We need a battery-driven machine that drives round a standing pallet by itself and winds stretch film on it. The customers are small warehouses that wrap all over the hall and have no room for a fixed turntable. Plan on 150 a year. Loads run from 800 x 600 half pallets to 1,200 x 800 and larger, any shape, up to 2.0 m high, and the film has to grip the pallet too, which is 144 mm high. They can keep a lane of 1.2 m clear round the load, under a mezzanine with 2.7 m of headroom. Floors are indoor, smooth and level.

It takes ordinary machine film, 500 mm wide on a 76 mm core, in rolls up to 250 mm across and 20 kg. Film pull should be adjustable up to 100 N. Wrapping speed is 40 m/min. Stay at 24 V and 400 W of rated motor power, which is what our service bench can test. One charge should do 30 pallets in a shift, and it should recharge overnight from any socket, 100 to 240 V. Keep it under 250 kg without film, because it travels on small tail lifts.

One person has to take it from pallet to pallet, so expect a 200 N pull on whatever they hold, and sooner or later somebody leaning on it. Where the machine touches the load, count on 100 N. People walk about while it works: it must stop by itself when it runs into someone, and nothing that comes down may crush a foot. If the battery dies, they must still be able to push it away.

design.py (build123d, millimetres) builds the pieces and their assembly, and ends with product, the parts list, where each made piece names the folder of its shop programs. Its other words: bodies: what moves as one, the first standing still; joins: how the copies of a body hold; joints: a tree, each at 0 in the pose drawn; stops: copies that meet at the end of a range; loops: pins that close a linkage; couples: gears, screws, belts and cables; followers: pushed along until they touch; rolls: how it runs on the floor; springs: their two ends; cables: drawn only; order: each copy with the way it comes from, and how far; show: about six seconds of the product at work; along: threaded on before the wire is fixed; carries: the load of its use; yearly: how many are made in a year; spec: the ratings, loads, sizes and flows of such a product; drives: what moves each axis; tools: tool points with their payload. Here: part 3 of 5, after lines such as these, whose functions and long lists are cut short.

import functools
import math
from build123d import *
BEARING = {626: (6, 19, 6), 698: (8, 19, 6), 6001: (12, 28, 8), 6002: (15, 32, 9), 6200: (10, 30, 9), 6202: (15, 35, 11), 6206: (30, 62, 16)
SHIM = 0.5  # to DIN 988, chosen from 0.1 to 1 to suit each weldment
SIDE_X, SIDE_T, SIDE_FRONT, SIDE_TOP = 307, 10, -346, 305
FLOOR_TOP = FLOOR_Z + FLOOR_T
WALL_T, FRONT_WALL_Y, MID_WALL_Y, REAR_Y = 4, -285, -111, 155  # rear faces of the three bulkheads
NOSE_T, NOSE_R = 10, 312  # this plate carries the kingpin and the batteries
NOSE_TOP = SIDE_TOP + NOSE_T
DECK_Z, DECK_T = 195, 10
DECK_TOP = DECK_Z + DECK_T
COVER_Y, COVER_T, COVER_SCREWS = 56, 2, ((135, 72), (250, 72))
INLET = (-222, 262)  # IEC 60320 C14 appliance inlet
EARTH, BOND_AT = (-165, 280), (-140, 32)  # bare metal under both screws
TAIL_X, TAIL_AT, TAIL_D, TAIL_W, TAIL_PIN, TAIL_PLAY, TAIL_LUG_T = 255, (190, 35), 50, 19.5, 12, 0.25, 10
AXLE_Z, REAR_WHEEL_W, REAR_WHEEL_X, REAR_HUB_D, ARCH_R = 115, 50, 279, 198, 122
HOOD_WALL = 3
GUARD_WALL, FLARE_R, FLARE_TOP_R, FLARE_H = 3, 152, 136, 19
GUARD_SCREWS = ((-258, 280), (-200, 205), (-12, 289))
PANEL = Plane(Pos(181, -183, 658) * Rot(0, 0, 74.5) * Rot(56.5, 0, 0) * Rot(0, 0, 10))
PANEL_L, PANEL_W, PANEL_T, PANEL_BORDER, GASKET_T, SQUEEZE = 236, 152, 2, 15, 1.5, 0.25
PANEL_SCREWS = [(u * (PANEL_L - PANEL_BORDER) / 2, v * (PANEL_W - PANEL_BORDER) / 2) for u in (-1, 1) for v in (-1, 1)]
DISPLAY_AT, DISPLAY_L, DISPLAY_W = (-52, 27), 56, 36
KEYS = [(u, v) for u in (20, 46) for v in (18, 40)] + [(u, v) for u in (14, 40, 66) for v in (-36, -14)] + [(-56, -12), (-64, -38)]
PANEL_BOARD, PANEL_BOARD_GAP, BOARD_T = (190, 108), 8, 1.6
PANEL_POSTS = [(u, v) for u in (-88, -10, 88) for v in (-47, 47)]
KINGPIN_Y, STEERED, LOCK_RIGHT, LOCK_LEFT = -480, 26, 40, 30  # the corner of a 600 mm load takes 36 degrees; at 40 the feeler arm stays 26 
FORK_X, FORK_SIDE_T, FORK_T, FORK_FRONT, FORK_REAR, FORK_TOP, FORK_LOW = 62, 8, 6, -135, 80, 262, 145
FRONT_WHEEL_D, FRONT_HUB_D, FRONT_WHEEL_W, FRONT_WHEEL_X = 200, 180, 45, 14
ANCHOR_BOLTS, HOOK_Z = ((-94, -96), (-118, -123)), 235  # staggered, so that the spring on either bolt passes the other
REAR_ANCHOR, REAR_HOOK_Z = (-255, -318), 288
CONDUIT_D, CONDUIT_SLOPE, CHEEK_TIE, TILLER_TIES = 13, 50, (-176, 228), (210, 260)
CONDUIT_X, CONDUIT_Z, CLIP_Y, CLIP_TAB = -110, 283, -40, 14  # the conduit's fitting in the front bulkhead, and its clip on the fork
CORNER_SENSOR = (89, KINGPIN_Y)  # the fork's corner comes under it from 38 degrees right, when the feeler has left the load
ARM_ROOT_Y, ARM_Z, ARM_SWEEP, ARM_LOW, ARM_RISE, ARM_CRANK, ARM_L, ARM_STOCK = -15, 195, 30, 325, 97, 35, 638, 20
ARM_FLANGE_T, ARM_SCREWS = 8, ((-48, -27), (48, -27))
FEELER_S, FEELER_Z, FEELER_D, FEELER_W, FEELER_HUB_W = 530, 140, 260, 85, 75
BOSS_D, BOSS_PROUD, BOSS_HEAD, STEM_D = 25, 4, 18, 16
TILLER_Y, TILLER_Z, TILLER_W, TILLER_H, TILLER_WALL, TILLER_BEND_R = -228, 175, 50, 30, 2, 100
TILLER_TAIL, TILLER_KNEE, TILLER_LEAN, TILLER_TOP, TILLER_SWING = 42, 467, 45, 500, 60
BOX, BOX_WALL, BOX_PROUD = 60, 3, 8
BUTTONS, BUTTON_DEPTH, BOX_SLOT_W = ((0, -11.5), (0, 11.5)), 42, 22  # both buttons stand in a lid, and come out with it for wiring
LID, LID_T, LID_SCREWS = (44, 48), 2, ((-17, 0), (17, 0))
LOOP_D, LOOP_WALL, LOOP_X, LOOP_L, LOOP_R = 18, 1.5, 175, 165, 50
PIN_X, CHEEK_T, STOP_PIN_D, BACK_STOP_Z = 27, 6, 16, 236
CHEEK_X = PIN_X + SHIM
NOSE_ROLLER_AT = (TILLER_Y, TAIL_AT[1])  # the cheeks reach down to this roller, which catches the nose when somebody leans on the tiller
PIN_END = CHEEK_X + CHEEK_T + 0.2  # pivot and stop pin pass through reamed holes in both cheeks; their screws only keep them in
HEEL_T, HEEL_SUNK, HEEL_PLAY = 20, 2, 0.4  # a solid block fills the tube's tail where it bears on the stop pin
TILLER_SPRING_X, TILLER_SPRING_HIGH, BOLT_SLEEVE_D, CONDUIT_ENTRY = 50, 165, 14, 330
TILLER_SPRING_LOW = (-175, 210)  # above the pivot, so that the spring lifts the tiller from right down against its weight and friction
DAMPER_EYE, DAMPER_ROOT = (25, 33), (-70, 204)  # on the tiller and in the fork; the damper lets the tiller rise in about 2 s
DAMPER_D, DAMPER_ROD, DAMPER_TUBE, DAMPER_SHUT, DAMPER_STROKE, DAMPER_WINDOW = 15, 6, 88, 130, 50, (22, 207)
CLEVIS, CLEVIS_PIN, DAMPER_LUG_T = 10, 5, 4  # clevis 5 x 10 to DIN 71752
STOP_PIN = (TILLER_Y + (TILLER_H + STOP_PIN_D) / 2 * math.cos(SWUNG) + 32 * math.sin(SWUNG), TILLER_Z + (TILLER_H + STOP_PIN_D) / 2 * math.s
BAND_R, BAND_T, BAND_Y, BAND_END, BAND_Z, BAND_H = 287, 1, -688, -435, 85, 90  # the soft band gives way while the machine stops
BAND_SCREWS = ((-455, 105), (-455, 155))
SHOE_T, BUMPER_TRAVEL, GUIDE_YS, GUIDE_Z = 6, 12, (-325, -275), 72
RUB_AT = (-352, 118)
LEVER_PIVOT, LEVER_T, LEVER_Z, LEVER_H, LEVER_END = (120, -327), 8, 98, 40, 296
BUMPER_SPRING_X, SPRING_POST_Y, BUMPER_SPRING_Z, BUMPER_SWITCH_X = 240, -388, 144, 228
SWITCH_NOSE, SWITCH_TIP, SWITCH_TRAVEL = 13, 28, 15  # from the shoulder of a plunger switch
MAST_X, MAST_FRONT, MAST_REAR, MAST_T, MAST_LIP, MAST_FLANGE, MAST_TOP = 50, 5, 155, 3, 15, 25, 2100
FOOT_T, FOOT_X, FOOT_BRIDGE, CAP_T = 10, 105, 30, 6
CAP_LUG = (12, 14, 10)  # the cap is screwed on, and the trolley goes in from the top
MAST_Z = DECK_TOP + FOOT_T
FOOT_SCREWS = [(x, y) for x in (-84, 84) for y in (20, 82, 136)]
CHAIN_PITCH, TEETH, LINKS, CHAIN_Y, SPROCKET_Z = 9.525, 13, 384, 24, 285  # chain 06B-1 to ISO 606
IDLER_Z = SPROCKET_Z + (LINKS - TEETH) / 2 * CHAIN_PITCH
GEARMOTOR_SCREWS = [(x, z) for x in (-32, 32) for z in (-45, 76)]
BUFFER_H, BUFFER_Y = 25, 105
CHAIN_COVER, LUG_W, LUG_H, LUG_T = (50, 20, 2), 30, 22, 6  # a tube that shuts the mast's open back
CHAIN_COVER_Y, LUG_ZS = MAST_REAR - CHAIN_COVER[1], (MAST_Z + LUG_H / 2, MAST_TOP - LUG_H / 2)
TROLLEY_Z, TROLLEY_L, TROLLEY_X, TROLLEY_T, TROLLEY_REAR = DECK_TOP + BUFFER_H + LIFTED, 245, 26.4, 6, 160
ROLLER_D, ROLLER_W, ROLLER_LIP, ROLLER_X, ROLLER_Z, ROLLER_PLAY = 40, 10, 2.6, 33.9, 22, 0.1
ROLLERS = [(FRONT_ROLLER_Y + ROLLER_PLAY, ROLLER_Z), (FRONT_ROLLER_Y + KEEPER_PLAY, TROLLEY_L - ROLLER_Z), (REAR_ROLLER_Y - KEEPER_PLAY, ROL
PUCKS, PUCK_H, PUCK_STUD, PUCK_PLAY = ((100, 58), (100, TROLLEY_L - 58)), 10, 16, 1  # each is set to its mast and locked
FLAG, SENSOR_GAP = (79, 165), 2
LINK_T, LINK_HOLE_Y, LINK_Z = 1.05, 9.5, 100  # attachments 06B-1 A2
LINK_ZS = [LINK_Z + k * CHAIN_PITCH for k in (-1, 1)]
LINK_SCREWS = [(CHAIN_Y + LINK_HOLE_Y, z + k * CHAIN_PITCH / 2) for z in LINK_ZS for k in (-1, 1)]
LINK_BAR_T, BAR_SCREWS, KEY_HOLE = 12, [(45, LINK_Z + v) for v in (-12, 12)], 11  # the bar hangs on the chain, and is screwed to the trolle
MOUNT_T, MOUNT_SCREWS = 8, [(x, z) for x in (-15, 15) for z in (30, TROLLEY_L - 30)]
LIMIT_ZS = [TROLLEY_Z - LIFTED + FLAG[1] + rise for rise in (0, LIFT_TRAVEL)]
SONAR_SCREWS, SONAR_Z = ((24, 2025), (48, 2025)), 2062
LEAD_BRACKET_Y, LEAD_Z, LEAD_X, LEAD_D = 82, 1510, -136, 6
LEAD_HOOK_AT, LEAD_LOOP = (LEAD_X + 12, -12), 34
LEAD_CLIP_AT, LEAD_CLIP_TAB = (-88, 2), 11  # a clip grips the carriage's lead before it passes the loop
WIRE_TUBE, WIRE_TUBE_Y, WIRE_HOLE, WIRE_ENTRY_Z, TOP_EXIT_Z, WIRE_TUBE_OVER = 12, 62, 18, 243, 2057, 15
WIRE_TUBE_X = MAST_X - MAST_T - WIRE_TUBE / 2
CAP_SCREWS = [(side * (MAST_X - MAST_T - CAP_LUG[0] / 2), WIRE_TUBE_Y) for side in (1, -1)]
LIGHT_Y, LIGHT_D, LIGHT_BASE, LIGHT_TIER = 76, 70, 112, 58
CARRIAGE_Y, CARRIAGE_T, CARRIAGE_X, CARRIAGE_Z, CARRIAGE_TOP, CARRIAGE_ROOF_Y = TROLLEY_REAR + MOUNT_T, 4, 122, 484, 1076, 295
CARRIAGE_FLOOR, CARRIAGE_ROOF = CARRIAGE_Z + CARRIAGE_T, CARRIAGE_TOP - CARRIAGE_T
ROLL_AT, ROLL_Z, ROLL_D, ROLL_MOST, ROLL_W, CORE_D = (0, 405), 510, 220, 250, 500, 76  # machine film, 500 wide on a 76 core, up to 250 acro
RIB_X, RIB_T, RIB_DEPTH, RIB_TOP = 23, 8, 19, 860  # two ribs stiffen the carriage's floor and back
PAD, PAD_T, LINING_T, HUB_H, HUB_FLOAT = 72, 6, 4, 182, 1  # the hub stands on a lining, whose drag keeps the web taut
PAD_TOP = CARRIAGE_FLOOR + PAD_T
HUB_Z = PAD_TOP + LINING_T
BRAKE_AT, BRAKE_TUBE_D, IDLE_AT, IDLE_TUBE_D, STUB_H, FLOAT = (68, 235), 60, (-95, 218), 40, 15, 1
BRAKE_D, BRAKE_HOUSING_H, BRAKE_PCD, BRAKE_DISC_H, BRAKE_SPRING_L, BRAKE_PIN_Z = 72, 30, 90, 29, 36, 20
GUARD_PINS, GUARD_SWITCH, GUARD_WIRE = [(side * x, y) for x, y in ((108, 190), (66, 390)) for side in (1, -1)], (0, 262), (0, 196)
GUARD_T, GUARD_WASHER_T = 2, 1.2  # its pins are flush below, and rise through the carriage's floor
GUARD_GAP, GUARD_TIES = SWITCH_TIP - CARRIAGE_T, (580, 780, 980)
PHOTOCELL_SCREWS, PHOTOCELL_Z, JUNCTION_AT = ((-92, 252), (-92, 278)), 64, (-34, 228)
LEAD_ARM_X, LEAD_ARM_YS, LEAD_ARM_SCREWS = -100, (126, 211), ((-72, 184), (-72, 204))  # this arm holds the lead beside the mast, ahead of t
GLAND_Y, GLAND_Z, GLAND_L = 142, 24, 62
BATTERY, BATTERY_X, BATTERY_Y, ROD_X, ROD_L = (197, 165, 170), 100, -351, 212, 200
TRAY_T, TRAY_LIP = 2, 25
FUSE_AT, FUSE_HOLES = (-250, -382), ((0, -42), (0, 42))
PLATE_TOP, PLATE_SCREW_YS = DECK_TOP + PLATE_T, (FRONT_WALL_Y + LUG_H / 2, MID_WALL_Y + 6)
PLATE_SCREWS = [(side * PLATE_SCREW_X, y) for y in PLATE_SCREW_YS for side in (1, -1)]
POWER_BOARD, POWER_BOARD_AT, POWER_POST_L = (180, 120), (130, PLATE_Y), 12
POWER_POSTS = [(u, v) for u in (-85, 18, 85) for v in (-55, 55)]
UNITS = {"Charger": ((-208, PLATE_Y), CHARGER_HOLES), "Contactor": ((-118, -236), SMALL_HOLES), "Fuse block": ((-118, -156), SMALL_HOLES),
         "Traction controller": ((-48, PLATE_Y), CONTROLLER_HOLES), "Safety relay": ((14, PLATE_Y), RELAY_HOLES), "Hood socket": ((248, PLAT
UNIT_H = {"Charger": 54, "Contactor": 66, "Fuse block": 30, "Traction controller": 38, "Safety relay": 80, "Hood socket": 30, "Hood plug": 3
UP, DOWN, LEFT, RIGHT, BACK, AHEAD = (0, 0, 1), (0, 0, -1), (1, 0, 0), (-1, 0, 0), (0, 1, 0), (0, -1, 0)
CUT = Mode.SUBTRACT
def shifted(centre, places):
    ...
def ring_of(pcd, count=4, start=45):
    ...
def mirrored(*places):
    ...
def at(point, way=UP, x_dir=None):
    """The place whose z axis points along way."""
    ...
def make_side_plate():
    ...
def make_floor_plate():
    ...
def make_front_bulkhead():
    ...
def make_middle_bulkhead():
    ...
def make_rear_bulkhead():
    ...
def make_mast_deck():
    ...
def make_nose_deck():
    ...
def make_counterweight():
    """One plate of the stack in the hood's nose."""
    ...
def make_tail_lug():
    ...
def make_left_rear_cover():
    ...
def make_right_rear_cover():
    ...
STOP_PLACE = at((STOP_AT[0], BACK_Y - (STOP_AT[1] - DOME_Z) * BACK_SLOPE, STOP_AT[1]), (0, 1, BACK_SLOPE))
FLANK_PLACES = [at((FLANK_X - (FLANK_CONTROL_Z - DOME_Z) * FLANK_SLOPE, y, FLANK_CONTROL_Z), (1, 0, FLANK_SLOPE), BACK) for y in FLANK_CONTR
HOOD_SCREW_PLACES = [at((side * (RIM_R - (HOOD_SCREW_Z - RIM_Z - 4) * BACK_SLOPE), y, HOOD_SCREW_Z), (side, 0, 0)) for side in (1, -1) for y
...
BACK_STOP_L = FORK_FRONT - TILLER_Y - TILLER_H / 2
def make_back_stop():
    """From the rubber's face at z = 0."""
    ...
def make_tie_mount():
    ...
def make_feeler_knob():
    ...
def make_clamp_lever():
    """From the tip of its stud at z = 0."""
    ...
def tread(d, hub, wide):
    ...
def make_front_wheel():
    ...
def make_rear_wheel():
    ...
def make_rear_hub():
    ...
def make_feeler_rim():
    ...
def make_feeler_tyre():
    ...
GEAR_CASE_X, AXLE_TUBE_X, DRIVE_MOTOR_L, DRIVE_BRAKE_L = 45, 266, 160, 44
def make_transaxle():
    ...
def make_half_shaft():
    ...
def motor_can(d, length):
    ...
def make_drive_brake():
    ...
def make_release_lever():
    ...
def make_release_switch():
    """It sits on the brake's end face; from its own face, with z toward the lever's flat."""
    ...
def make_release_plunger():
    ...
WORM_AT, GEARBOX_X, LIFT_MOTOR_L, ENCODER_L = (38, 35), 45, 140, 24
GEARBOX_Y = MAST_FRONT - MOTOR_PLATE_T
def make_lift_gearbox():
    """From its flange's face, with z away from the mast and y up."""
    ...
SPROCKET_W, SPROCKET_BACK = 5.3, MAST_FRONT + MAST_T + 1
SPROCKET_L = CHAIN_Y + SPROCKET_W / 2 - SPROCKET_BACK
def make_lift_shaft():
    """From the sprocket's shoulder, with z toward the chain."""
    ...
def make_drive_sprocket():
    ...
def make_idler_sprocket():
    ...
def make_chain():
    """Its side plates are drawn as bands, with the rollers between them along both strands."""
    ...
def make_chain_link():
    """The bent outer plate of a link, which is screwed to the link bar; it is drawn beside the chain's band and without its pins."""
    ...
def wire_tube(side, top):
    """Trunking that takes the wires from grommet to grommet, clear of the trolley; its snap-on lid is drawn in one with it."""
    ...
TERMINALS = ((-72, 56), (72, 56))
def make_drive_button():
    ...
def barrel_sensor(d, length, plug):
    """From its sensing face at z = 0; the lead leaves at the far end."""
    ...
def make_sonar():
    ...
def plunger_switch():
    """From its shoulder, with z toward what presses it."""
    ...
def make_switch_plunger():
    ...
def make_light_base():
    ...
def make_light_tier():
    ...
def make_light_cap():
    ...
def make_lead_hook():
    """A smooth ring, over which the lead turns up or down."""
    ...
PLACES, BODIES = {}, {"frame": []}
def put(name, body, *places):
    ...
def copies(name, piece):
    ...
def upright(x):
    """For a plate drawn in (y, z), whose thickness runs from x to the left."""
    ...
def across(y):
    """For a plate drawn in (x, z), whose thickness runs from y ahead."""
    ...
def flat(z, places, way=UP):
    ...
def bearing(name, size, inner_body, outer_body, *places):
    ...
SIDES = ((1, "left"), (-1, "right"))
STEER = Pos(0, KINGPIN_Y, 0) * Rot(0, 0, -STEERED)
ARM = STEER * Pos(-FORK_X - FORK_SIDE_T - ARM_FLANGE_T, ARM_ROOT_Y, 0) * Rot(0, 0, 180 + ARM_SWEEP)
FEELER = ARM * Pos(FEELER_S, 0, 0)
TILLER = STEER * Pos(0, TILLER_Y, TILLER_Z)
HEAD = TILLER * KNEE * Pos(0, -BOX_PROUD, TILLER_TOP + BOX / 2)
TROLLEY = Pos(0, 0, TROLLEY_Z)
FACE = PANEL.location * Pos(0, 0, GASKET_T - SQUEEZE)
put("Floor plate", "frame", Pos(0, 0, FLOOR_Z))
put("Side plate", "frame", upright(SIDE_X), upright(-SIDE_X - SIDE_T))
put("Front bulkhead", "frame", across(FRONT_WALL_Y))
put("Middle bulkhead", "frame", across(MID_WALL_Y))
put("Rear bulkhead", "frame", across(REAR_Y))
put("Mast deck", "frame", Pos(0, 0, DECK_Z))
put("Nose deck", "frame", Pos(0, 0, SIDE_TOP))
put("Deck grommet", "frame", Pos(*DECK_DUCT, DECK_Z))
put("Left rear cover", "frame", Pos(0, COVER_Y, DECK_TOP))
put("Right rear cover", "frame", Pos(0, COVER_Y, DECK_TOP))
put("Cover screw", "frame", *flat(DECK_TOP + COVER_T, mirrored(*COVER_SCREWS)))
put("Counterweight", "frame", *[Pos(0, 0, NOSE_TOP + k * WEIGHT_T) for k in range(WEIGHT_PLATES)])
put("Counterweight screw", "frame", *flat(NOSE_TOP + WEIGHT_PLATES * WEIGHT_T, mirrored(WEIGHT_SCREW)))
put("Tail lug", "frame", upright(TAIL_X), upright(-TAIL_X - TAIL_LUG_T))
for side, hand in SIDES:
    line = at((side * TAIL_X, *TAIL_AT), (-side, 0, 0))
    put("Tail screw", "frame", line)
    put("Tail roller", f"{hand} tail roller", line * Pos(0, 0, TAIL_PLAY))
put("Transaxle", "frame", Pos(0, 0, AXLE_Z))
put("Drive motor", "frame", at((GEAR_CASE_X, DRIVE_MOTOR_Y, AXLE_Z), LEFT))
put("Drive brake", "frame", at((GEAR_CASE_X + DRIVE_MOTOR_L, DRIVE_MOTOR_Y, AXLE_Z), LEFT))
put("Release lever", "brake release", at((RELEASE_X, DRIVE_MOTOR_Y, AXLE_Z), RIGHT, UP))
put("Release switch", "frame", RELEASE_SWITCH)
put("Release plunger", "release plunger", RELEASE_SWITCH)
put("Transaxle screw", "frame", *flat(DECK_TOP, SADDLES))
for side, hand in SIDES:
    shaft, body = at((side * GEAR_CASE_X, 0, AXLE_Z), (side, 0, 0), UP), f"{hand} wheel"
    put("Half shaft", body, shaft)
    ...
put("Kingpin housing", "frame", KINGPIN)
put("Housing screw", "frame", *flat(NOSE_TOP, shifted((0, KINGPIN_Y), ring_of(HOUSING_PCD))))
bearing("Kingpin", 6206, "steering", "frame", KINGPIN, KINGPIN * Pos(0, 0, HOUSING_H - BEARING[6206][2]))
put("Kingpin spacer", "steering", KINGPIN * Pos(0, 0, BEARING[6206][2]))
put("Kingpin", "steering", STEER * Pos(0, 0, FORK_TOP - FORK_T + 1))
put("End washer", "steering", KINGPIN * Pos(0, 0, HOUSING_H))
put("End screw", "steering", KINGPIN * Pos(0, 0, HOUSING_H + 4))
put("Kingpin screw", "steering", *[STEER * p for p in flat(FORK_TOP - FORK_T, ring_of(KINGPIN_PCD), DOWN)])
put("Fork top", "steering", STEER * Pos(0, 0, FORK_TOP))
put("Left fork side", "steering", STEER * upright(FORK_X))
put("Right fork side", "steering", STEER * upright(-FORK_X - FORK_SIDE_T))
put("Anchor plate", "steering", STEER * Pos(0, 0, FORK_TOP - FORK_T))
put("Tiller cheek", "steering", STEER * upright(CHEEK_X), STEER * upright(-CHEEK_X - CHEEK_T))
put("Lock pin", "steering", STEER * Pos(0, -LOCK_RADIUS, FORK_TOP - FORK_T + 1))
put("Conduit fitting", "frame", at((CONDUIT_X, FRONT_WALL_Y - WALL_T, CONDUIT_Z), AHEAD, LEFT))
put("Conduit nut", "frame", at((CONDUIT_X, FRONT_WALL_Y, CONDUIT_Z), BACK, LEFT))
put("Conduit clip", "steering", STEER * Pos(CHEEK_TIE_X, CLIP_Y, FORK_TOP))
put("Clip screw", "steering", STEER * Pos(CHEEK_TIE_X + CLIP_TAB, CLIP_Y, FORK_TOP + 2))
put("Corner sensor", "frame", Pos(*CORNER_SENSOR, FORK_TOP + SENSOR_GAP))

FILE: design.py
for name, body, line, top, thick, hook in [*[("Anchor bolt", "steering", STEER * Pos(*p), FORK_TOP, FORK_T, HOOK_Z) for p in ANCHOR_BOLTS], ("Rear anchor bolt", "frame", Pos(*REAR_ANCHOR), NOSE_TOP, NOSE_T, REAR_HOOK_Z)]:
    put(name, body, line * Pos(0, 0, top))
    put("Anchor nut", body, line * at((0, 0, top - thick), DOWN))
    put("Anchor lock nut", body, line * at((0, 0, hook - 3), DOWN))
put("Front axle", "steering", STEER * at((-AXLE_X, 0, FRONT_WHEEL_D / 2), LEFT))
for side, hand in SIDES:
    hub, body = STEER * at((side * FRONT_WHEEL_X, 0, FRONT_WHEEL_D / 2), (side, 0, 0)), f"{hand} front wheel"
    put("Front wheel", body, hub)
    put("Front tread", body, hub)
    bearing("Front wheel", 6202, "steering", body, hub, hub * Pos(0, 0, FRONT_WHEEL_W - BEARING[6202][2]))
    put("Wheel spacer", "steering", hub * Pos(0, 0, BEARING[6202][2]))
    put("Axle shim", "steering", hub * Pos(0, 0, FRONT_WHEEL_W))
    put("Axle ring", "steering", hub * Pos(0, 0, FRONT_WHEEL_W + SHIM))
    put("Axle screw", "steering", STEER * at((side * (FORK_X + FORK_SIDE_T), 0, FRONT_WHEEL_D / 2), (side, 0, 0)))

# Feeler
put("Feeler arm", "steering", ARM * Pos(0, 0, ARM_Z))
put("Arm flange", "steering", STEER * Pos(0, ARM_ROOT_Y, ARM_Z) * upright(-FORK_X - FORK_SIDE_T - ARM_FLANGE_T))
put("Arm screw", "steering", *[STEER * at((-FORK_X - FORK_SIDE_T - ARM_FLANGE_T, y, z), RIGHT) for y, z in shifted((ARM_ROOT_Y, ARM_Z), ARM_SCREWS)])
put("Feeler boss", "steering", FEELER * Pos(0, 0, BOSS_LOW) * Rot(0, 0, -90))
put("Clamp lever", "steering", FEELER * at((0, -STEM_D / 2, BOSS_LOW + BOSS_HEAD / 2), AHEAD, LEFT))
put("Feeler stem", "feeler", FEELER * Pos(0, 0, STEM_Z))
put("Feeler knob", "feeler", FEELER * Pos(0, 0, STEM_TOP))
put("Feeler collar", "feeler", FEELER * Pos(0, 0, COLLAR_Z))
FEELER_HUB = FEELER * Pos(0, 0, COLLAR_Z - FEELER_HUB_W)
put("Feeler rim", "feeler wheel", FEELER_HUB)
put("Feeler tyre", "feeler wheel", FEELER_HUB)
bearing("Feeler", 6200, "feeler", "feeler wheel", FEELER_HUB, FEELER_HUB * Pos(0, 0, FEELER_HUB_W - BEARING[6200][2]))
put("Feeler spacer", "feeler", FEELER_HUB * Pos(0, 0, BEARING[6200][2]))
put("Feeler bolt", "feeler", FEELER_HUB * at((0, 0, 0), DOWN))

# Tiller
put("Tiller stem", "tiller", TILLER)
put("Tiller sleeve", "tiller", TILLER * at((1.3 - PIN_X, 0, 0), LEFT))
put("Bolt sleeve", "tiller", TILLER * at((-TILLER_W / 2, 0, TILLER_SPRING_HIGH), LEFT))
put("Button box", "tiller", HEAD)
put("Box end", "tiller", HEAD * upright(TILLER_W / 2 - BOX_WALL), HEAD * upright(-TILLER_W / 2))
put("Heel block", "tiller", TILLER * Pos(0, 0, HEEL_SUNK - TILLER_TAIL))
put("Box lid", "tiller", HEAD * Pos(0, 0, BOX / 2))
put("Box lid screw", "tiller", *[HEAD * p for p in flat(BOX / 2 + LID_T, LID_SCREWS)])
put("Drive button", "tiller", *[HEAD * p for p in flat(BOX / 2 + LID_T, BUTTONS)])
put("Button nut", "tiller", *[HEAD * p for p in flat(BOX / 2, BUTTONS, DOWN)])
put("Tiller pin", "steering", TILLER * at((-PIN_END, 0, 0), LEFT))
put("Stop pin", "steering", STEER * at((-PIN_END, *STOP_PIN), LEFT))
put("Nose roller", "nose roller", STEER * at((0.5 - CHEEK_X, *NOSE_ROLLER_AT), LEFT))
put("Nose roller screw", "steering", STEER * at((CHEEK_X + CHEEK_T, *NOSE_ROLLER_AT), LEFT))
put("Nose roller nut", "steering", STEER * at((-CHEEK_X - CHEEK_T, *NOSE_ROLLER_AT), RIGHT))
for side, hand in SIDES:
    put("Handle loop", "tiller", TILLER * KNEE * at((side * TILLER_W / 2, 0, TILLER_TOP + BOX / 2 - LOOP_L / 2), AHEAD, (side, 0, 0)))
    put("Tiller bush", "tiller", TILLER * at((side * (PIN_X - 1.3), 0, 0), (side, 0, 0)))
    for name, x in (("Pivot shim", PIN_X), ("Pivot washer", PIN_END), ("Pivot screw", PIN_END + 1.6)):
        put(name, "steering", TILLER * at((side * x, 0, 0), (side, 0, 0)))
    for name, x in (("Stop pin washer", PIN_END), ("Stop pin screw", PIN_END + 2)):
        put(name, "steering", STEER * at((side * x, *STOP_PIN), (side, 0, 0)))
put("Damper hanger", "steering", STEER * upright(-DAMPER_LUG_T / 2))
put("Damper lug", "tiller", TILLER * upright(-DAMPER_LUG_T / 2))
DAMPER_ENDS = (STEER * Pos(0, *DAMPER_ROOT)).position, (TILLER * Pos(0, *DAMPER_EYE)).position
DAMPER_OUT = round((DAMPER_ENDS[1] - DAMPER_ENDS[0]).length - DAMPER_SHUT, 2)
for name, body, (end, other) in (("Damper", "damper", DAMPER_ENDS), ("Damper rod", "damper rod", DAMPER_ENDS[::-1])):
    eye = at(end, other - end, STEER.x_axis.direction)
    put(name, body, eye)
    put("Clevis pin", body, eye * at((CLEVIS / 2, 0, 0), LEFT))
    put("Pin clip", body, Pos(end) * Rot(0, 0, -STEERED) * at((-CLEVIS / 2 - 0.23, 0, 0), RIGHT, UP))
put("Back stop", "steering", STEER * at((0, FORK_FRONT - BACK_STOP_L, BACK_STOP_Z), AHEAD))
put("Back stop nut", "steering", STEER * at((0, FORK_FRONT, BACK_STOP_Z), AHEAD))
put("Upper spring bolt", "tiller", TILLER * at((-TILLER_W / 2, 0, TILLER_SPRING_HIGH), RIGHT))
put("Lower spring bolt", "steering", STEER * at((CHEEK_X, *TILLER_SPRING_LOW), RIGHT))
for body, line, face in (("tiller", TILLER * Pos(0, 0, TILLER_SPRING_HIGH), TILLER_W / 2), ("steering", STEER * Pos(0, *TILLER_SPRING_LOW), CHEEK_X + CHEEK_T)):
    put("Spring bolt nut", body, line * at((face, 0, 0), LEFT))
    put("Spring bolt lock nut", body, line * at((TILLER_SPRING_X + 4, 0, 0), LEFT))
put("Tiller grommet", "tiller", TILLER * at((-TILLER_W / 2, 0, CONDUIT_ENTRY), LEFT))
put("Tie mount", "tiller", *[TILLER * at((-TILLER_W / 2, 0, z), RIGHT) for z in TILLER_TIES])
put("Tie mount", "steering", STEER * at((-CHEEK_X - CHEEK_T, *CHEEK_TIE), RIGHT))
put("Conduit tie", "tiller", *[TILLER * at((-TILLER_W / 2 - 4, 0, z), RIGHT, BACK) for z in TILLER_TIES])
put("Conduit tie", "steering", STEER * Pos(-CHEEK_X - CHEEK_T - 4, *CHEEK_TIE) * Rot(CONDUIT_SLOPE, 0, 0) * at((0, 0, 0), RIGHT, UP))

# Bumper
put("Bumper band", "bumper", Pos(0, BAND_Y, BAND_Z))
put("Bumper shoe", "bumper", upright(BAND_R - SHOE_T), upright(-BAND_R))
for side, hand in SIDES:
    way, x, y = (side, 0, 0), side * LEVER_PIVOT[0], LEVER_PIVOT[1]
    put("Band screw", "bumper", *[at((side * (BAND_R + BAND_T), *p), way) for p in BAND_SCREWS])
    put("Rub block", "bumper", at((side * BAND_R, *RUB_AT), way, BACK))
    put("Rub block screw", "bumper", *[at((side * (BAND_R - SHOE_T), RUB_AT[0], RUB_AT[1] + v), (-side, 0, 0)) for v in (-10, 10)])
    for guide in GUIDE_YS:
        line = at((side * SIDE_X, guide, GUIDE_Z), (-side, 0, 0))
        put("Guide bush", "frame", line)
        put("Guide screw", "frame", at((side * (SIDE_X + SIDE_T), guide, GUIDE_Z), way))
        bearing("Guide", 698, "frame", f"guide roller {len(PLACES['Guide bush'])}", line * Pos(0, 0, SIDE_X - BAND_R))
        put("Guide washer", "frame", line * at((0, 0, SIDE_X - BAND_R + SHOE_T + 4), DOWN))
        put("Guide nut", "frame", line * Pos(0, 0, SIDE_X - BAND_R + SHOE_T + 4))
    put("Lever post", "frame", Pos(x, y, FLOOR_TOP))
    put("Lever washer", "frame", Pos(x, y, LEVER_Z + LEVER_H + 2.5))
    put("Lever screw", "frame", Pos(x, y, LEVER_Z + LEVER_H + 4.5))
    put("Lever boss", f"{hand} lever", Pos(x, y, LEVER_Z - 2))
    put("Bumper lever", f"{hand} lever", at((x, y + side * LEVER_T / 2, LEVER_Z), (0, -side, 0), way))
    put("Lever peg", f"{hand} lever", Pos(side * BUMPER_SPRING_X, y, BUMPER_SPRING_Z + 4))
    put("Peg nut", f"{hand} lever", Pos(side * BUMPER_SPRING_X, y, LEVER_Z + LEVER_H))
    put("Striker screw", f"{hand} lever", at((side * BUMPER_SWITCH_X, FRONT_WALL_Y - SWITCH_TIP - 4, LEVER_Z + LEVER_H / 2), BACK))
    put("Striker nut", f"{hand} lever", at((side * BUMPER_SWITCH_X, LEVER_FACE, LEVER_Z + LEVER_H / 2), AHEAD))
    put("Spring post", "frame", Pos(side * BUMPER_SPRING_X, SPRING_POST_Y, BUMPER_SPRING_Z + 2))
    put("Spring post nut", "frame", Pos(side * BUMPER_SPRING_X, SPRING_POST_Y, FLOOR_TOP))
    switch = at((side * BUMPER_SWITCH_X, FRONT_WALL_Y, LEVER_Z + LEVER_H / 2), AHEAD, LEFT)
    put("Plunger switch", "frame", switch)
    put("Switch plunger", f"{hand} plunger", switch)
    put("Switch nut", "frame", switch * Pos(0, 0, WALL_T))

# Extension springs: (body, middle of the anchor) at both ends; outside diameter, wire, working coils and free length; the anchors' direction and diameters
SPRINGS = {
    "Steering spring": ([(("steering", (STEER * Pos(*ANCHOR_BOLTS[0], HOOK_Z)).position), ("frame", Vector(*REAR_ANCHOR, REAR_HOOK_Z)))], (32, 3.5, 46, 206), UP, (8, 8)),
    "Tiller spring": ([(("steering", (STEER * Pos(TILLER_SPRING_X, *TILLER_SPRING_LOW)).position), ("tiller", (TILLER * Pos(TILLER_SPRING_X, 0, TILLER_SPRING_HIGH)).position))], (30, 4, 26, 150), STEER.x_axis.direction, (8, 8)),
    "Bumper spring": ([(("frame", Vector(side * BUMPER_SPRING_X, SPRING_POST_Y, BUMPER_SPRING_Z)), (f"{hand} lever", Vector(side * BUMPER_SPRING_X, LEVER_PIVOT[1], BUMPER_SPRING_Z))) for side, hand in SIDES], (13, 1.6, 27, 61), UP, (6, 5)),
}


def hook_ends(name, a, b):
    """The wire's middle behind each anchor."""
    _, (_, wire, *_), bolt, sizes = SPRINGS[name]
    way = (b - a).normalized()
    return [p + way * side * ((d + wire) / 2 + 0.05 + wire / 2 * abs(way.dot(Vector(bolt)))) / way.cross(Vector(bolt)).length for p, side, d in zip((a, b), (-1, 1), sizes)]


def hooked_spring(name):
    """The coils are drawn as a tube, with a loop at each end as far as its wire's middle."""
    ((_, a), (_, b)), (outer, wire, *_) = SPRINGS[name][0][0], SPRINGS[name][1]
    start, end = hook_ends(name, a, b)
    length, mean = round((end - start).length, 2), outer - wire
    with BuildPart() as part:
        with BuildSketch(Plane.XZ):
            with Locations((0, length / 2)):
                SlotOverall(length, outer - 0.4, rotation=90)
                SlotOverall(length - wire, mean - wire + 0.4, rotation=90, mode=CUT)
        extrude(amount=wire / 2, both=True)
        with BuildSketch(Plane.XY.offset(mean - wire / 2)):
            Circle(outer / 2)
            Circle(outer / 2 - wire, mode=CUT)
        extrude(amount=length - 2 * mean + wire)
    return part.part


def make_steering_spring():
    return hooked_spring("Steering spring")


def make_tiller_spring():
    return hooked_spring("Tiller spring")


def make_bumper_spring():
    return hooked_spring("Bumper spring")


for name, (hooks, _, bolt, _) in SPRINGS.items():
    for (body, a), (_, b) in hooks:
        put(name, body, at(hook_ends(name, a, b)[0], b - a, (b - a).cross(Vector(bolt))))

# Mast and lift
put("Mast foot", "frame", Pos(0, 0, DECK_TOP))
put("Left mast side", "frame", Pos(MAST_X, 0, MAST_Z))
put("Right mast side", "frame", Pos(-MAST_X, 0, MAST_Z))
put("Mast face", "frame", across(MAST_FRONT + MAST_T))
for side, hand in SIDES:
    put(f"{hand.title()} wire tube", "frame", Pos(side * WIRE_TUBE_X, WIRE_TUBE_Y))
put("Mast cap", "frame", Pos(0, 0, MAST_TOP))
put("Cap lug", "frame", *flat(MAST_TOP - CAP_LUG[2], CAP_SCREWS))
put("Cap screw", "frame", *flat(MAST_TOP + CAP_T, CAP_SCREWS))
put("Motor plate", "frame", Pos(0, 0, SPROCKET_Z) * across(MAST_FRONT))
put("Lead bracket", "frame", Pos(0, 0, LEAD_Z) * across(LEAD_BRACKET_Y))
LEAD_FACE = Pos(0, 0, LEAD_Z) * across(LEAD_BRACKET_Y - MAST_T)
put("Lead hook", "frame", LEAD_FACE * Pos(*LEAD_HOOK_AT))
put("Lead clip", "frame", LEAD_FACE * Pos(*LEAD_CLIP_AT) * Rot(0, 0, 90))
for (x, z), thick in ((LEAD_HOOK_AT, 4), ((LEAD_CLIP_AT[0], LEAD_CLIP_AT[1] + LEAD_CLIP_TAB), 2)):
    put("Lead hook screw", "frame", LEAD_FACE * Pos(x, z, thick))
    put("Lead hook nut", "frame", LEAD_FACE * at((x, z, -MAST_T), DOWN))
put("Cover lug", "frame", *[Pos(0, 0, z) * across(CHAIN_COVER_Y) for z in LUG_ZS])

put("Chain cover", "frame", Pos(0, MAST_REAR - CHAIN_COVER[1] / 2, MAST_Z + 1))
put("Chain cover screw", "frame", *[at((0, CHAIN_COVER_Y + CHAIN_COVER[2], z), BACK) for z in LUG_ZS])
put("Mast screw", "frame", *flat(MAST_Z, FOOT_SCREWS))
put("Mast grommet", "frame", *[at((side * MAST_X, WIRE_TUBE_Y, z), (-side, 0, 0)) for side, z in ((1, WIRE_ENTRY_Z), (-1, WIRE_ENTRY_Z), (1, TOP_EXIT_Z), (-1, LEAD_Z))])
put("Lift buffer", "frame", at((0, BUFFER_Y, DECK_TOP)), at((0, BUFFER_Y, MAST_TOP), DOWN))
GEARBOX = at((0, GEARBOX_Y, SPROCKET_Z), AHEAD, LEFT)
LIFT_MOTOR = GEARBOX * at((GEARBOX_X, *WORM_AT), LEFT)
SPROCKET = at((0, SPROCKET_BACK, SPROCKET_Z), BACK, UP)
IDLER = at((0, CHAIN_Y - BEARING[6900][2], IDLER_Z), BACK, UP)
put("Lift gearbox", "frame", GEARBOX)
put("Lift motor", "frame", LIFT_MOTOR)
put("Lift encoder", "frame", LIFT_MOTOR * Pos(0, 0, LIFT_MOTOR_L))
put("Gearmotor screw", "frame", *[GEARBOX * Pos(x, y, 8) for x, y in GEARMOTOR_SCREWS])
put("Lift shaft", "sprocket", SPROCKET)
put("Drive sprocket", "sprocket", SPROCKET)
put("Sprocket key", "sprocket", SPROCKET * Pos(7, 0, 1.5))
put("Sprocket washer", "sprocket", SPROCKET * Pos(0, 0, SPROCKET_L))
put("Sprocket screw", "sprocket", SPROCKET * Pos(0, 0, SPROCKET_L + 1.5))
put("Idler sprocket", "idler", IDLER)
bearing("Idler", 6900, "frame", "idler", IDLER, IDLER * Pos(0, 0, BEARING[6900][2]))
put("Idler spacer", "frame", at((0, MAST_FRONT + MAST_T, IDLER_Z), BACK))
put("Idler screw", "frame", IDLER * Pos(0, 0, 2 * BEARING[6900][2]))
put("Tensioner", "frame", Pos(0, 0, IDLER_Z) * across(MAST_FRONT))
put("Jack screw", "frame", Pos(*JACK_AT, MAST_TOP + CAP_T))
put("Chain", "frame", Pos(0, 0, SPROCKET_Z) * across(CHAIN_Y))
put("Sonar bracket", "frame", Pos(MAST_X, 0, SONAR_Z))
put("Bracket screw", "frame", *[at((MAST_X + MAST_T, y, z), LEFT) for y, z in SONAR_SCREWS])
SONAR = Pos(MAST_X + SONAR_HOLES[0][0], sum(y for _, y in SONAR_HOLES) / 2, SONAR_Z)
put("Obstacle sensor", "frame", SONAR)
put("Transducer", "frame", SONAR * at((0, -21, 24), AHEAD))
put("Sensor screw", "frame", *flat(SONAR_Z - MAST_T, shifted((MAST_X, 0), SONAR_HOLES), DOWN))
put("Limit sensor", "frame", *[at((TROLLEY_X + TROLLEY_T + 8 + SENSOR_GAP, FLAG[0], z), LEFT) for z in LIMIT_ZS])
put("Sensor nut", "frame", *[at((MAST_X + k * MAST_T, FLAG[0], z), LEFT, UP) for k, z in enumerate(LIMIT_ZS)], Pos(*CORNER_SENSOR, NOSE_TOP))
for k, name in enumerate(("Light base", "Red tier", "Clear tier", "Green tier", "Light cap")):
    put(name, "frame", Pos(0, LIGHT_Y, MAST_TOP + CAP_T + (LIGHT_BASE + (k - 1) * LIGHT_TIER if k else 0)))

# Trolley
put("Trolley cheek", "carriage", TROLLEY * upright(TROLLEY_X), TROLLEY * upright(-TROLLEY_X - TROLLEY_T))
put("Trolley rib", "carriage", TROLLEY, TROLLEY * Pos(0, 0, TROLLEY_L - TROLLEY_T))
put("Trolley plate", "carriage", TROLLEY * across(CARRIAGE_Y))
LINK_X = TROLLEY_X - LINK_BAR_T - LINK_T
put("Chain link", "carriage", *[TROLLEY * Pos(LINK_X, CHAIN_Y, z) for z in LINK_ZS])
put("Link screw", "carriage", *[TROLLEY * at((LINK_X, y, z), RIGHT) for y, z in LINK_SCREWS])
put("Link bar", "carriage", TROLLEY * upright(TROLLEY_X - LINK_BAR_T))
put("Link bar screw", "carriage", *[TROLLEY * at((TROLLEY_X + TROLLEY_T, y, z), LEFT) for y, z in BAR_SCREWS])
put("Limit flag", "carriage", TROLLEY * at((TROLLEY_X + TROLLEY_T, *FLAG), LEFT))
put("Flag nut", "carriage", TROLLEY * at((TROLLEY_X, *FLAG), RIGHT))
ROLLER_AXES = [TROLLEY * at((side * (TROLLEY_X + TROLLEY_T), y, z), (side, 0, 0)) for side, _ in SIDES for y, z in ROLLERS]
for k, axis in enumerate(ROLLER_AXES, 1):
    seat = axis * Pos(0, 0, ROLLER_X + ROLLER_LIP - TROLLEY_X - TROLLEY_T)
    put("Roller spacer", "carriage", axis)
    put("Trolley roller", f"roller {k}", seat * Pos(0, 0, -ROLLER_LIP))
    bearing("Roller", 626, "carriage", f"roller {k}", seat)
    put("Roller screw", "carriage", seat * Pos(0, 0, BEARING[626][2]))
for side, _ in SIDES:
    for y, z in PUCKS:
        put("Side puck", "carriage", TROLLEY * at((side * (MAST_X - MAST_T - PUCK_PLAY / 2 - PUCK_H), y, z), (side, 0, 0)))
        put("Puck nut", "carriage", TROLLEY * at((side * TROLLEY_X, y, z), (-side, 0, 0)))

# Film carriage
put("Carriage frame", "carriage", Pos(0, 0, CARRIAGE_Z))
put("Carriage rib", "carriage", upright(RIB_X), upright(-RIB_X - RIB_T))
put("Spindle pad", "carriage", Pos(*ROLL_AT, CARRIAGE_FLOOR))
put("Carriage screw", "carriage", *[TROLLEY * at((x, CARRIAGE_Y + CARRIAGE_T, z), BACK) for x, z in MOUNT_SCREWS])
HUB = Pos(*ROLL_AT, HUB_Z)
put("Roll spindle", "carriage", Pos(*ROLL_AT, PAD_TOP))
put("Drag lining", "carriage", Pos(*ROLL_AT, PAD_TOP))
put("Spindle screw", "carriage", at((*ROLL_AT, CARRIAGE_Z), DOWN))
put("Roll hub", "film roll", HUB)
put("End washer", "carriage", HUB * Pos(0, 0, HUB_H + HUB_FLOAT))
put("End screw", "carriage", HUB * Pos(0, 0, HUB_H + HUB_FLOAT + 4))
put("Film roll", "film roll", Pos(*ROLL_AT, ROLL_Z))
for body, plug, (x, y), z, way, free in (("idle roller", "Idle plug", IDLE_AT, CARRIAGE_FLOOR, 1, 0), ("idle roller", "Idle plug", IDLE_AT, CARRIAGE_ROOF, -1, FLOAT), ("brake roller", "Lower plug", BRAKE_AT, CARRIAGE_FLOOR, 1, FLOAT)):
    end = at((x, y, z), (0, 0, way))
    put("Roller stub", "carriage", end)
    put("Stub screw", "carriage", end * at((0, 0, -CARRIAGE_T), DOWN))
    put(plug, body, end * Pos(0, 0, STUB_H + free))
    bearing("Stub", 6001, "carriage", body, end * Pos(0, 0, STUB_H + free))
put("Idle tube", "idle roller", Pos(*IDLE_AT, CARRIAGE_FLOOR + STUB_H + 3))
for name in ("Brake tube", "Brake sleeve"):
    put(name, "brake roller", Pos(*BRAKE_AT, CARRIAGE_FLOOR + STUB_H + FLOAT + 3))
put("Upper plug", "brake roller", at((*BRAKE_AT, BRAKE_ROLLER_TOP), DOWN))
put("Brake shaft", "brake roller", Pos(*BRAKE_AT, BRAKE_SHAFT_Z))
put("Brake housing", "carriage", Pos(*BRAKE_AT, CARRIAGE_TOP))
put("Brake housing screw", "carriage", *flat(CARRIAGE_TOP + 5, shifted(BRAKE_AT, ring_of(BRAKE_PCD))))
bearing("Brake", 6002, "brake roller", "carriage", Pos(*BRAKE_AT, CARRIAGE_TOP))
put("Brake lining", "brake roller", Pos(*BRAKE_AT, BRAKE_DISC_Z - LINING_T))
put("Brake disc", "brake roller", Pos(*BRAKE_AT, BRAKE_DISC_Z))
put("Brake pin", "brake roller", at((BRAKE_AT[0] - 16, BRAKE_AT[1], BRAKE_DISC_Z + BRAKE_PIN_Z), LEFT))
put("Brake spring", "brake roller", Pos(*BRAKE_AT, BRAKE_DISC_Z + BRAKE_DISC_H))
put("Brake knob", "brake knob", Pos(*BRAKE_AT, KNOB_Z))
GUARD_Z = CARRIAGE_Z - GUARD_GAP - GUARD_T
put("Foot guard", "foot guard", Pos(0, 0, GUARD_Z))
for name, z in (("Guard pin", GUARD_Z), ("Guard pin washer", CARRIAGE_FLOOR), ("Guard pin screw", CARRIAGE_FLOOR + GUARD_WASHER_T)):
    put(name, "foot guard", *flat(z, GUARD_PINS))
FOOT_SWITCH = at((*GUARD_SWITCH, CARRIAGE_FLOOR), DOWN, BACK)
put("Plunger switch", "carriage", FOOT_SWITCH)
put("Switch plunger", "guard plunger", FOOT_SWITCH)
put("Switch nut", "carriage", FOOT_SWITCH * Pos(0, 0, CARRIAGE_T))
put("Tie mount", "carriage", *[at((GUARD_WIRE[0], CARRIAGE_Y + CARRIAGE_T, z), BACK) for z in GUARD_TIES])
put("Roof grommet", "carriage", at((*GUARD_WIRE, CARRIAGE_TOP), DOWN))
put("Photocell bracket", "carriage", Pos(PHOTOCELL_X, PHOTOCELL_Y, CARRIAGE_TOP))
put("Photocell screw", "carriage", *flat(CARRIAGE_TOP + MAST_T, PHOTOCELL_SCREWS))
put("Photocell", "carriage", at((PHOTOCELL_X - 36, PHOTOCELL_Y, CARRIAGE_TOP + PHOTOCELL_Z), LEFT))
put("Photocell nut", "carriage", at((PHOTOCELL_X, PHOTOCELL_Y, CARRIAGE_TOP + PHOTOCELL_Z), RIGHT))
put("Junction box", "carriage", Pos(*JUNCTION_AT, CARRIAGE_TOP))
put("Lead arm", "carriage", Pos(LEAD_ARM_X, 0, CARRIAGE_TOP))
put("Lead arm screw", "carriage", *flat(CARRIAGE_TOP + MAST_T, LEAD_ARM_SCREWS))
put("Lead gland", "carriage", at((LEAD_ARM_X, GLAND_Y, CARRIAGE_TOP + GLAND_Z), RIGHT, BACK))
put("Gland nut", "carriage", at((LEAD_ARM_X + MAST_T, GLAND_Y, CARRIAGE_TOP + GLAND_Z), LEFT, BACK))
put("Unit screw", "carriage", *flat(CARRIAGE_TOP + 3, shifted(JUNCTION_AT, ((0, -34), (0, 34)))))

BRAKE_SPRING = (30, 3.2, 3.5, 44)  # outside diameter, wire, working coils, free length


def make_brake_spring():
    return coil(*BRAKE_SPRING[:2], BRAKE_SPRING_L)


# Supply and controls
TRAY_TOP = NOSE_TOP + TRAY_T
BATTERY_TOP = TRAY_TOP + BATTERY[2]
POLES = [p for x in (-BATTERY_X, BATTERY_X) for p in shifted((x, BATTERY_Y), TERMINALS)]
put("Battery tray", "frame", Pos(0, BATTERY_Y, NOSE_TOP))
put("Battery", "frame", *flat(TRAY_TOP, [(-BATTERY_X, BATTERY_Y), (BATTERY_X, BATTERY_Y)]))
put("Terminal screw", "frame", *flat(BATTERY_TOP + 3, POLES))
put("Battery strap", "frame", Pos(0, BATTERY_Y, BATTERY_TOP))
put("Strap rod", "frame", *flat(SIDE_TOP + ROD_L, mirrored((ROD_X, BATTERY_Y))))
put("Tray nut", "frame", *flat(TRAY_TOP, mirrored((ROD_X, BATTERY_Y))))
put("Strap nut", "frame", *flat(BATTERY_TOP + 6, mirrored((ROD_X, BATTERY_Y))))
put("Fuse holder", "frame", Pos(*FUSE_AT, NOSE_TOP))
put("Fuse holder screw", "frame", *flat(NOSE_TOP + 3, shifted(FUSE_AT, FUSE_HOLES)))
put("Cover lug", "frame", *flat(DECK_TOP - LUG_T, PLATE_SCREWS[:2]))
put("Control plate", "frame", Pos(0, 0, DECK_TOP))
put("Control plate screw", "frame", *flat(PLATE_TOP, PLATE_SCREWS))
for name, (centre, fixings) in UNITS.items():
    put(name, "frame", Pos(*centre, PLATE_TOP))
    put("Unit screw", "frame", *flat(PLATE_TOP + 3, shifted(centre, fixings)))
    put("Unit nut", "frame", *flat(DECK_TOP, shifted(centre, fixings), DOWN))
put("Hood plug", "frame", Pos(*UNITS["Hood socket"][0], PLATE_TOP + UNIT_H["Hood socket"]))
POWER_Z = DECK_TOP + POWER_POST_L
put("Board spacer", "frame", *flat(DECK_TOP, shifted(POWER_BOARD_AT, POWER_POSTS)))
put("Power board", "frame", Pos(*POWER_BOARD_AT, POWER_Z))
put("Board screw", "frame", *flat(POWER_Z + BOARD_T, shifted(POWER_BOARD_AT, POWER_POSTS)))
put("Mains inlet", "frame", at((INLET[0], COVER_Y + COVER_T, INLET[1]), BACK, RIGHT))
put("Inlet screw", "frame", *[at((INLET[0] + u, COVER_Y + COVER_T + 3, INLET[1]), BACK) for u in (-20, 20)])
put("Inlet nut", "frame", *[at((INLET[0] + u, COVER_Y, INLET[1]), AHEAD) for u in (-20, 20)])
put("Bonding screw", "frame", Pos(*BOND_AT, DECK_TOP))
put("Earth screw", "frame", at((EARTH[0], COVER_Y + COVER_T, EARTH[1]), BACK))
put("Earth nut", "frame", at((EARTH[0], COVER_Y, EARTH[1]), AHEAD))

# Hood, guards and panel
put("Hood", "frame", Location())
put("Hood screw", "frame", *HOOD_SCREW_PLACES)
put("Left guard", "frame", Pos(0, 0, AXLE_Z) * upright(SIDE_X + SIDE_T))
put("Right guard", "frame", at((-SIDE_X - SIDE_T, 0, AXLE_Z), RIGHT, AHEAD))
put("Guard screw", "frame", *[at((side * (SIDE_X + SIDE_T + GUARD_WALL), y, z), (side, 0, 0)) for side, _ in SIDES for y, z in GUARD_SCREWS])
put("Panel plate", "frame", FACE)
put("Panel gasket", "frame", FACE * Pos(0, 0, -GASKET_T))
put("Panel overlay", "frame", FACE * Pos(0, 0, PANEL_T))
put("Panel screw", "frame", *[FACE * p for p in flat(PANEL_T, PANEL_SCREWS)])
put("Panel nut", "frame", *[PANEL.location * p for p in flat(-HOOD_WALL - 0.05, PANEL_SCREWS, DOWN)])
put("Panel standoff", "frame", *[FACE * p for p in flat(PANEL_T, PANEL_POSTS, DOWN)])
put("Panel board", "frame", FACE * Pos(0, 0, -PANEL_BOARD_GAP - BOARD_T))
put("Board screw", "frame", *[FACE * p for p in flat(-PANEL_BOARD_GAP - BOARD_T, PANEL_POSTS, DOWN)])
put("Key", "frame", *[FACE * Pos(u, v, -PANEL_BOARD_GAP) for u, v in KEYS])
put("Display", "frame", FACE * Pos(*DISPLAY_AT, -PANEL_BOARD_GAP))
for name, place in (("Emergency stop", STOP_PLACE), ("Reset button", FLANK_PLACES[0]), ("Key switch", FLANK_PLACES[1])):
    put(name, "frame", place * Pos(0, 0, GASKET_T - SQUEEZE))
    put("Control gasket", "frame", place * Pos(0, 0, -SQUEEZE))
    put("Control nut", "frame", place * at((0, 0, -HOOD_WALL - 0.05), DOWN))

if __name__ == "__main__":
    assembly = Compound(children=[
        *copies("Floor plate", make_floor_plate()),  # Floor plate
        *copies("Side plate", make_side_plate()),  # Side plate
        *copies("Front bulkhead", make_front_bulkhead()),  # Front bulkhead
        *copies("Middle bulkhead", make_middle_bulkhead()),  # Middle bulkhead
        *copies("Rear bulkhead", make_rear_bulkhead()),  # Rear bulkhead
        *copies("Mast deck", make_mast_deck()),  # Mast deck
        *copies("Nose deck", make_nose_deck()),  # Nose deck
        *copies("Left rear cover", make_left_rear_cover()),  # Left rear cover
        *copies("Right rear cover", make_right_rear_cover()),  # Right rear cover
        *copies("Deck grommet", grommet(32, DECK_T)),  # Deck grommet
        *copies("Cover screw", button_screw(5, 10)),  # Cover screw
        *copies("Counterweight", make_counterweight()),  # Counterweight
        *copies("Counterweight screw", cap_screw(10, 110)),  # Counterweight screw
        *copies("Tail lug", make_tail_lug()),  # Tail lug
        *copies("Tail screw", make_shoulder_screw()),  # Tail screw
        *copies("Tail roller", sleeve(TAIL_D, TAIL_PIN + 0.2, TAIL_W)),  # Tail roller
        *copies("Transaxle", make_transaxle()),  # Transaxle
        *copies("Drive motor", motor_can(90, DRIVE_MOTOR_L)),  # Drive motor
        *copies("Drive brake", make_drive_brake()),  # Drive brake
        *copies("Release lever", make_release_lever()),  # Release lever
        *copies("Release switch", make_release_switch()),  # Release switch
        *copies("Release plunger", make_release_plunger()),  # Release plunger
        *copies("Half shaft", make_half_shaft()),  # Half shaft
        *copies("Transaxle screw", cap_screw(8, 25)),  # Transaxle screw
        *copies("Wheel key", parallel_key(6, 32)),  # Wheel key
        *copies("Rear hub", make_rear_hub()),  # Rear hub
        *copies("Rear wheel", make_rear_wheel()),  # Rear wheel
        *copies("Rear tread", tread(2 * AXLE_Z, REAR_HUB_D, REAR_WHEEL_W)),  # Rear tread
        *copies("Wheel washer", ring(30, 8.4, 2.5)),  # Wheel washer
        *copies("Wheel screw", button_screw(8, 20)),  # Wheel screw
        *copies("Kingpin housing", make_kingpin_housing()),  # Kingpin housing
        *copies("Housing screw", cap_screw(8, 20)),  # Housing screw
        *copies("Kingpin inner ring", inner_ring(6206)),  # Kingpin inner ring
        *copies("Kingpin outer ring", outer_ring(6206)),  # Kingpin outer ring
        *copies("Kingpin spacer", make_kingpin_spacer()),  # Kingpin spacer
        *copies("Kingpin", make_kingpin()),  # Kingpin
        *copies("End washer", make_end_washer()),  # End washer
        *copies("End screw", cap_screw(10, 20)),  # End screw
        *copies("Kingpin screw", cap_screw(8, 16)),  # Kingpin screw
        *copies("Fork top", make_fork_top()),  # Fork top
        *copies("Left fork side", make_left_fork_side()),  # Left fork side
        *copies("Right fork side", make_right_fork_side()),  # Right fork side
        *copies("Anchor plate", make_anchor_plate()),  # Anchor plate
        *copies("Tiller cheek", make_tiller_cheek()),  # Tiller cheek
        *copies("Lock pin", make_lock_pin()),  # Lock pin
        *copies("Conduit fitting", make_conduit_fitting()),  # Conduit fitting
        *copies("Conduit nut", thin_nut(16, 22, 5)),  # Conduit nut
        *copies("Conduit clip", p_clip(CONDUIT_D, CLIP_TAB)),  # Conduit clip
        *copies("Clip screw", button_screw(5, 8)),  # Clip screw
        *copies("Corner sensor", barrel_sensor(12, 58, 20)),  # Corner sensor
        *copies("Anchor bolt", cap_screw(8, 40)),  # Anchor bolt
        *copies("Rear anchor bolt", hex_screw(8, 40)),  # Rear anchor bolt
        *copies("Anchor nut", nut(8)),  # Anchor nut
        *copies("Anchor lock nut", nut(8, 2.4)),  # Anchor lock nut
        *copies("Front axle", make_front_axle()),  # Front axle
        *copies("Front wheel", make_front_wheel()),  # Front wheel
        *copies("Front tread", tread(FRONT_WHEEL_D, FRONT_HUB_D, FRONT_WHEEL_W)),  # Front tread
        *copies("Front wheel inner ring", inner_ring(6202)),  # Front wheel inner ring
        *copies("Front wheel outer ring", outer_ring(6202)),  # Front wheel outer ring
        *copies("Wheel spacer", make_wheel_spacer()),  # Wheel spacer
        *copies("Axle shim", ring(21, 15.1, SHIM)),  # Axle shim
        *copies("Axle ring", make_axle_ring()),  # Axle ring
        *copies("Axle screw", button_screw(8, 20)),  # Axle screw
        *copies("Feeler arm", make_feeler_arm()),  # Feeler arm
        *copies("Arm flange", make_arm_flange()),  # Arm flange
        *copies("Arm screw", cap_screw(8, 16)),  # Arm screw
        *copies("Feeler boss", make_feeler_boss()),  # Feeler boss
        *copies("Clamp lever", make_clamp_lever()),  # Clamp lever
        *copies("Feeler stem", make_feeler_stem()),  # Feeler stem
        *copies("Feeler knob", make_feeler_knob()),  # Feeler knob
        *copies("Feeler collar", make_feeler_collar()),  # Feeler collar
        *copies("Feeler rim", make_feeler_rim()),  # Feeler rim
        *copies("Feeler tyre", make_feeler_tyre()),  # Feeler tyre
        *copies("Feeler inner ring", inner_ring(6200)),  # Feeler inner ring
        *copies("Feeler outer ring", outer_ring(6200)),  # Feeler outer ring
        *copies("Feeler spacer", make_feeler_spacer()),  # Feeler spacer
        *copies("Feeler bolt", cap_screw(10, 130)),  # Feeler bolt
        *copies("Tiller stem", make_tiller_stem()),  # Tiller stem
        *copies("Tiller sleeve", make_tiller_sleeve()),  # Tiller sleeve
        *copies("Bolt sleeve", make_bolt_sleeve()),  # Bolt sleeve
        *copies("Heel block", make_heel_block()),  # Heel block
        *copies("Button box", make_button_box()),  # Button box
        *copies("Box end", make_box_end()),  # Box end
        *copies("Box lid", make_box_lid()),  # Box lid
        *copies("Box lid screw", button_screw(4, 6)),  # Box lid screw
        *copies("Handle loop", make_handle_loop()),  # Handle loop
        *copies("Drive button", make_drive_button()),  # Drive button
        *copies("Button nut", ring(20, 16, 4)),  # Button nut
        *copies("Tiller pin", make_tiller_pin()),  # Tiller pin
        *copies("Stop pin", make_stop_pin()),  # Stop pin
        *copies("Nose roller", make_nose_roller()),  # Nose roller
        *copies("Nose roller screw", cap_screw(8, 80)),  # Nose roller screw
        *copies("Nose roller nut", nut(8, 2.4)),  # Nose roller nut
        *copies("Tiller bush", make_flanged_bush()),  # Tiller bush
        *copies("Pivot washer", ring(18, 6.4, 1.6)),  # Pivot washer
        *copies("Pivot screw", button_screw(6, 12)),  # Pivot screw
        *copies("Pivot shim", ring(20, 14.1, SHIM)),  # Pivot shim
        *copies("Stop pin washer", ring(24, 8.4, 2)),  # Stop pin washer
        *copies("Stop pin screw", button_screw(8, 16)),  # Stop pin screw
        *copies("Damper hanger", make_damper_hanger()),  # Damper hanger
        *copies("Damper lug", make_damper_lug()),  # Damper lug
        *copies("Damper", make_damper()),  # Damper
        *copies("Damper rod", make_damper_rod()),  # Damper rod
        *copies("Clevis pin", make_clevis_pin()),  # Clevis pin
        *copies("Pin clip", make_pin_clip()),  # Pin clip
        *copies("Back stop", make_back_stop()),  # Back stop
        *copies("Back stop nut", nut(8)),  # Back stop nut
        *copies("Upper spring bolt", hex_screw(8, 90)),  # Upper spring bolt
        *copies("Lower spring bolt", hex_screw(8, 40)),  # Lower spring bolt
        *copies("Spring bolt nut", nut(8)),  # Spring bolt nut
        *copies("Spring bolt lock nut", nut(8, 2.4)),  # Spring bolt lock nut
        *copies("Tiller grommet", grommet(18, TILLER_WALL)),  # Tiller grommet
        *copies("Tie mount", make_tie_mount()),  # Tie mount
        *copies("Conduit tie", make_conduit_tie()),  # Conduit tie
        *copies("Bumper band", make_bumper_band()),  # Bumper band
        *copies("Bumper shoe", make_bumper_shoe()),  # Bumper shoe
        *copies("Band screw", button_screw(6, 8)),  # Band screw
        *copies("Rub block", make_rub_block()),  # Rub block
        *copies("Rub block screw", cap_screw(5, 16)),  # Rub block screw
        *copies("Guide bush", make_guide_bush()),  # Guide bush
        *copies("Guide screw", button_screw(8, 50)),  # Guide screw
        *copies("Guide inner ring", inner_ring(698)),  # Guide inner ring
        *copies("Guide outer ring", outer_ring(698)),  # Guide outer ring
        *copies("Guide washer", make_guide_washer()),  # Guide washer
        *copies("Guide nut", nut(8, 2.4)),  # Guide nut
        *copies("Lever post", make_lever_post()),  # Lever post
        *copies("Lever washer", ring(24, 8.4, 2)),  # Lever washer
        *copies("Lever screw", cap_screw(8, 100)),  # Lever screw
        *copies("Lever boss", make_lever_boss()),  # Lever boss
        *copies("Bumper lever", make_bumper_lever()),  # Bumper lever
        *copies("Lever peg", cap_screw(5, 20)),  # Lever peg
        *copies("Peg nut", nut(5)),  # Peg nut
        *copies("Striker screw", hex_screw(6, 25)),  # Striker screw
        *copies("Striker nut", nut(6)),  # Striker nut
        *copies("Spring post", cap_screw(6, 100)),  # Spring post
        *copies("Spring post nut", nut(6)),  # Spring post nut
        *copies("Plunger switch", plunger_switch()),  # Plunger switch
        *copies("Switch plunger", make_switch_plunger()),  # Switch plunger
        *copies("Switch nut", nut(12)),  # Switch nut
        *copies("Steering spring", make_steering_spring()),  # Steering spring
        *copies("Tiller spring", make_tiller_spring()),  # Tiller spring
        *copies("Bumper spring", make_bumper_spring()),  # Bumper spring
        *copies("Mast foot", make_mast_foot()),  # Mast foot
        *copies("Left mast side", make_left_mast_side()),  # Left mast side
        *copies("Right mast side", make_right_mast_side()),  # Right mast side
        *copies("Mast face", make_mast_face()),  # Mast face
        *copies("Mast cap", make_mast_cap()),  # Mast cap
        *copies("Cap lug", make_cap_lug()),  # Cap lug
        *copies("Cap screw", button_screw(5, 16)),  # Cap screw
        *copies("Motor plate", make_motor_plate()),  # Motor plate
        *copies("Lead bracket", make_lead_bracket()),  # Lead bracket
        *copies("Cover lug", make_cover_lug()),  # Cover lug
        *copies("Chain cover", make_chain_cover()),  # Chain cover
        *copies("Chain cover screw", button_screw(6, 8)),  # Chain cover screw
        *copies("Left wire tube", wire_tube(1, TOP_EXIT_Z)),  # Left wire tube
        *copies("Right wire tube", wire_tube(-1, LEAD_Z)),  # Right wire tube
        *copies("Lead hook", make_lead_hook()),  # Lead hook
        *copies("Lead clip", p_clip(LEAD_D, LEAD_CLIP_TAB)),  # Lead clip
        *copies("Lead hook screw", button_screw(5, 12)),  # Lead hook screw
        *copies("Lead hook nut", nut(5)),  # Lead hook nut
        *copies("Mast screw", cap_screw(10, 20)),  # Mast screw
        *copies("Mast grommet", grommet(WIRE_HOLE, MAST_T, 11.5)),  # Mast grommet
        *copies("Lift buffer", make_lift_buffer()),  # Lift buffer
        *copies("Lift gearbox", make_lift_gearbox()),  # Lift gearbox
        *copies("Lift motor", motor_can(63, LIFT_MOTOR_L)),  # Lift motor
        *copies("Lift encoder", pin(50, ENCODER_L)),  # Lift encoder
        *copies("Lift shaft", make_lift_shaft()),  # Lift shaft
        *copies("Gearmotor screw", cap_screw(6, 14)),  # Gearmotor screw
        *copies("Drive sprocket", make_drive_sprocket()),  # Drive sprocket
        *copies("Sprocket key", parallel_key(5, 14)),  # Sprocket key
        *copies("Sprocket washer", ring(20, 5.3, 1.5)),  # Sprocket washer
        *copies("Sprocket screw", button_screw(5, 12)),  # Sprocket screw
        *copies("Idler sprocket", make_idler_sprocket()),  # Idler sprocket
        *copies("Idler inner ring", inner_ring(6900)),  # Idler inner ring
        *copies("Idler outer ring", outer_ring(6900)),  # Idler outer ring
        *copies("Idler spacer", make_idler_spacer()),  # Idler spacer
        *copies("Idler screw", cap_screw(10, 40)),  # Idler screw
        *copies("Tensioner", make_tensioner()),  # Tensioner
        *copies("Jack screw", cap_screw(6, 35)),  # Jack screw
        *copies("Chain", make_chain()),  # Chain
        *copies("Sonar bracket", make_sonar_bracket()),  # Sonar bracket
        *copies("Bracket screw", button_screw(3, 6)),  # Bracket screw
        *copies("Obstacle sensor", make_sonar()),  # Obstacle sensor
        *copies("Transducer", pin(30, 5)),  # Transducer
        *copies("Sensor screw", button_screw(4, 10)),  # Sensor screw
        *copies("Limit sensor", barrel_sensor(12, 58, 20)),  # Limit sensor
        *copies("Sensor nut", nut(12)),  # Sensor nut
        *copies("Light base", make_light_base()),  # Light base
        *copies("Red tier", make_light_tier()),  # Red tier
        *copies("Clear tier", make_light_tier()),  # Clear tier
        *copies("Green tier", make_light_tier()),  # Green tier
        *copies("Light cap", make_light_cap()),  # Light cap
        *copies("Trolley cheek", make_trolley_cheek()),  # Trolley cheek
        *copies("Trolley rib", make_trolley_rib()),  # Trolley rib
        *copies("Trolley plate", make_trolley_plate()),  # Trolley plate
        *copies("Chain link", make_chain_link()),  # Chain link
        *copies("Link screw", cap_screw(3, 10)),  # Link screw
        *copies("Link bar", make_link_bar()),  # Link bar
        *copies("Link bar screw", cap_screw(6, 16)),  # Link bar screw
        *copies("Limit flag", cap_screw(8, 16)),  # Limit flag
        *copies("Flag nut", nut(8, 2.4)),  # Flag nut
        *copies("Roller spacer", make_roller_spacer()),  # Roller spacer
        *copies("Trolley roller", make_trolley_roller()),  # Trolley roller
        *copies("Roller inner ring", inner_ring(626)),  # Roller inner ring
        *copies("Roller outer ring", outer_ring(626)),  # Roller outer ring
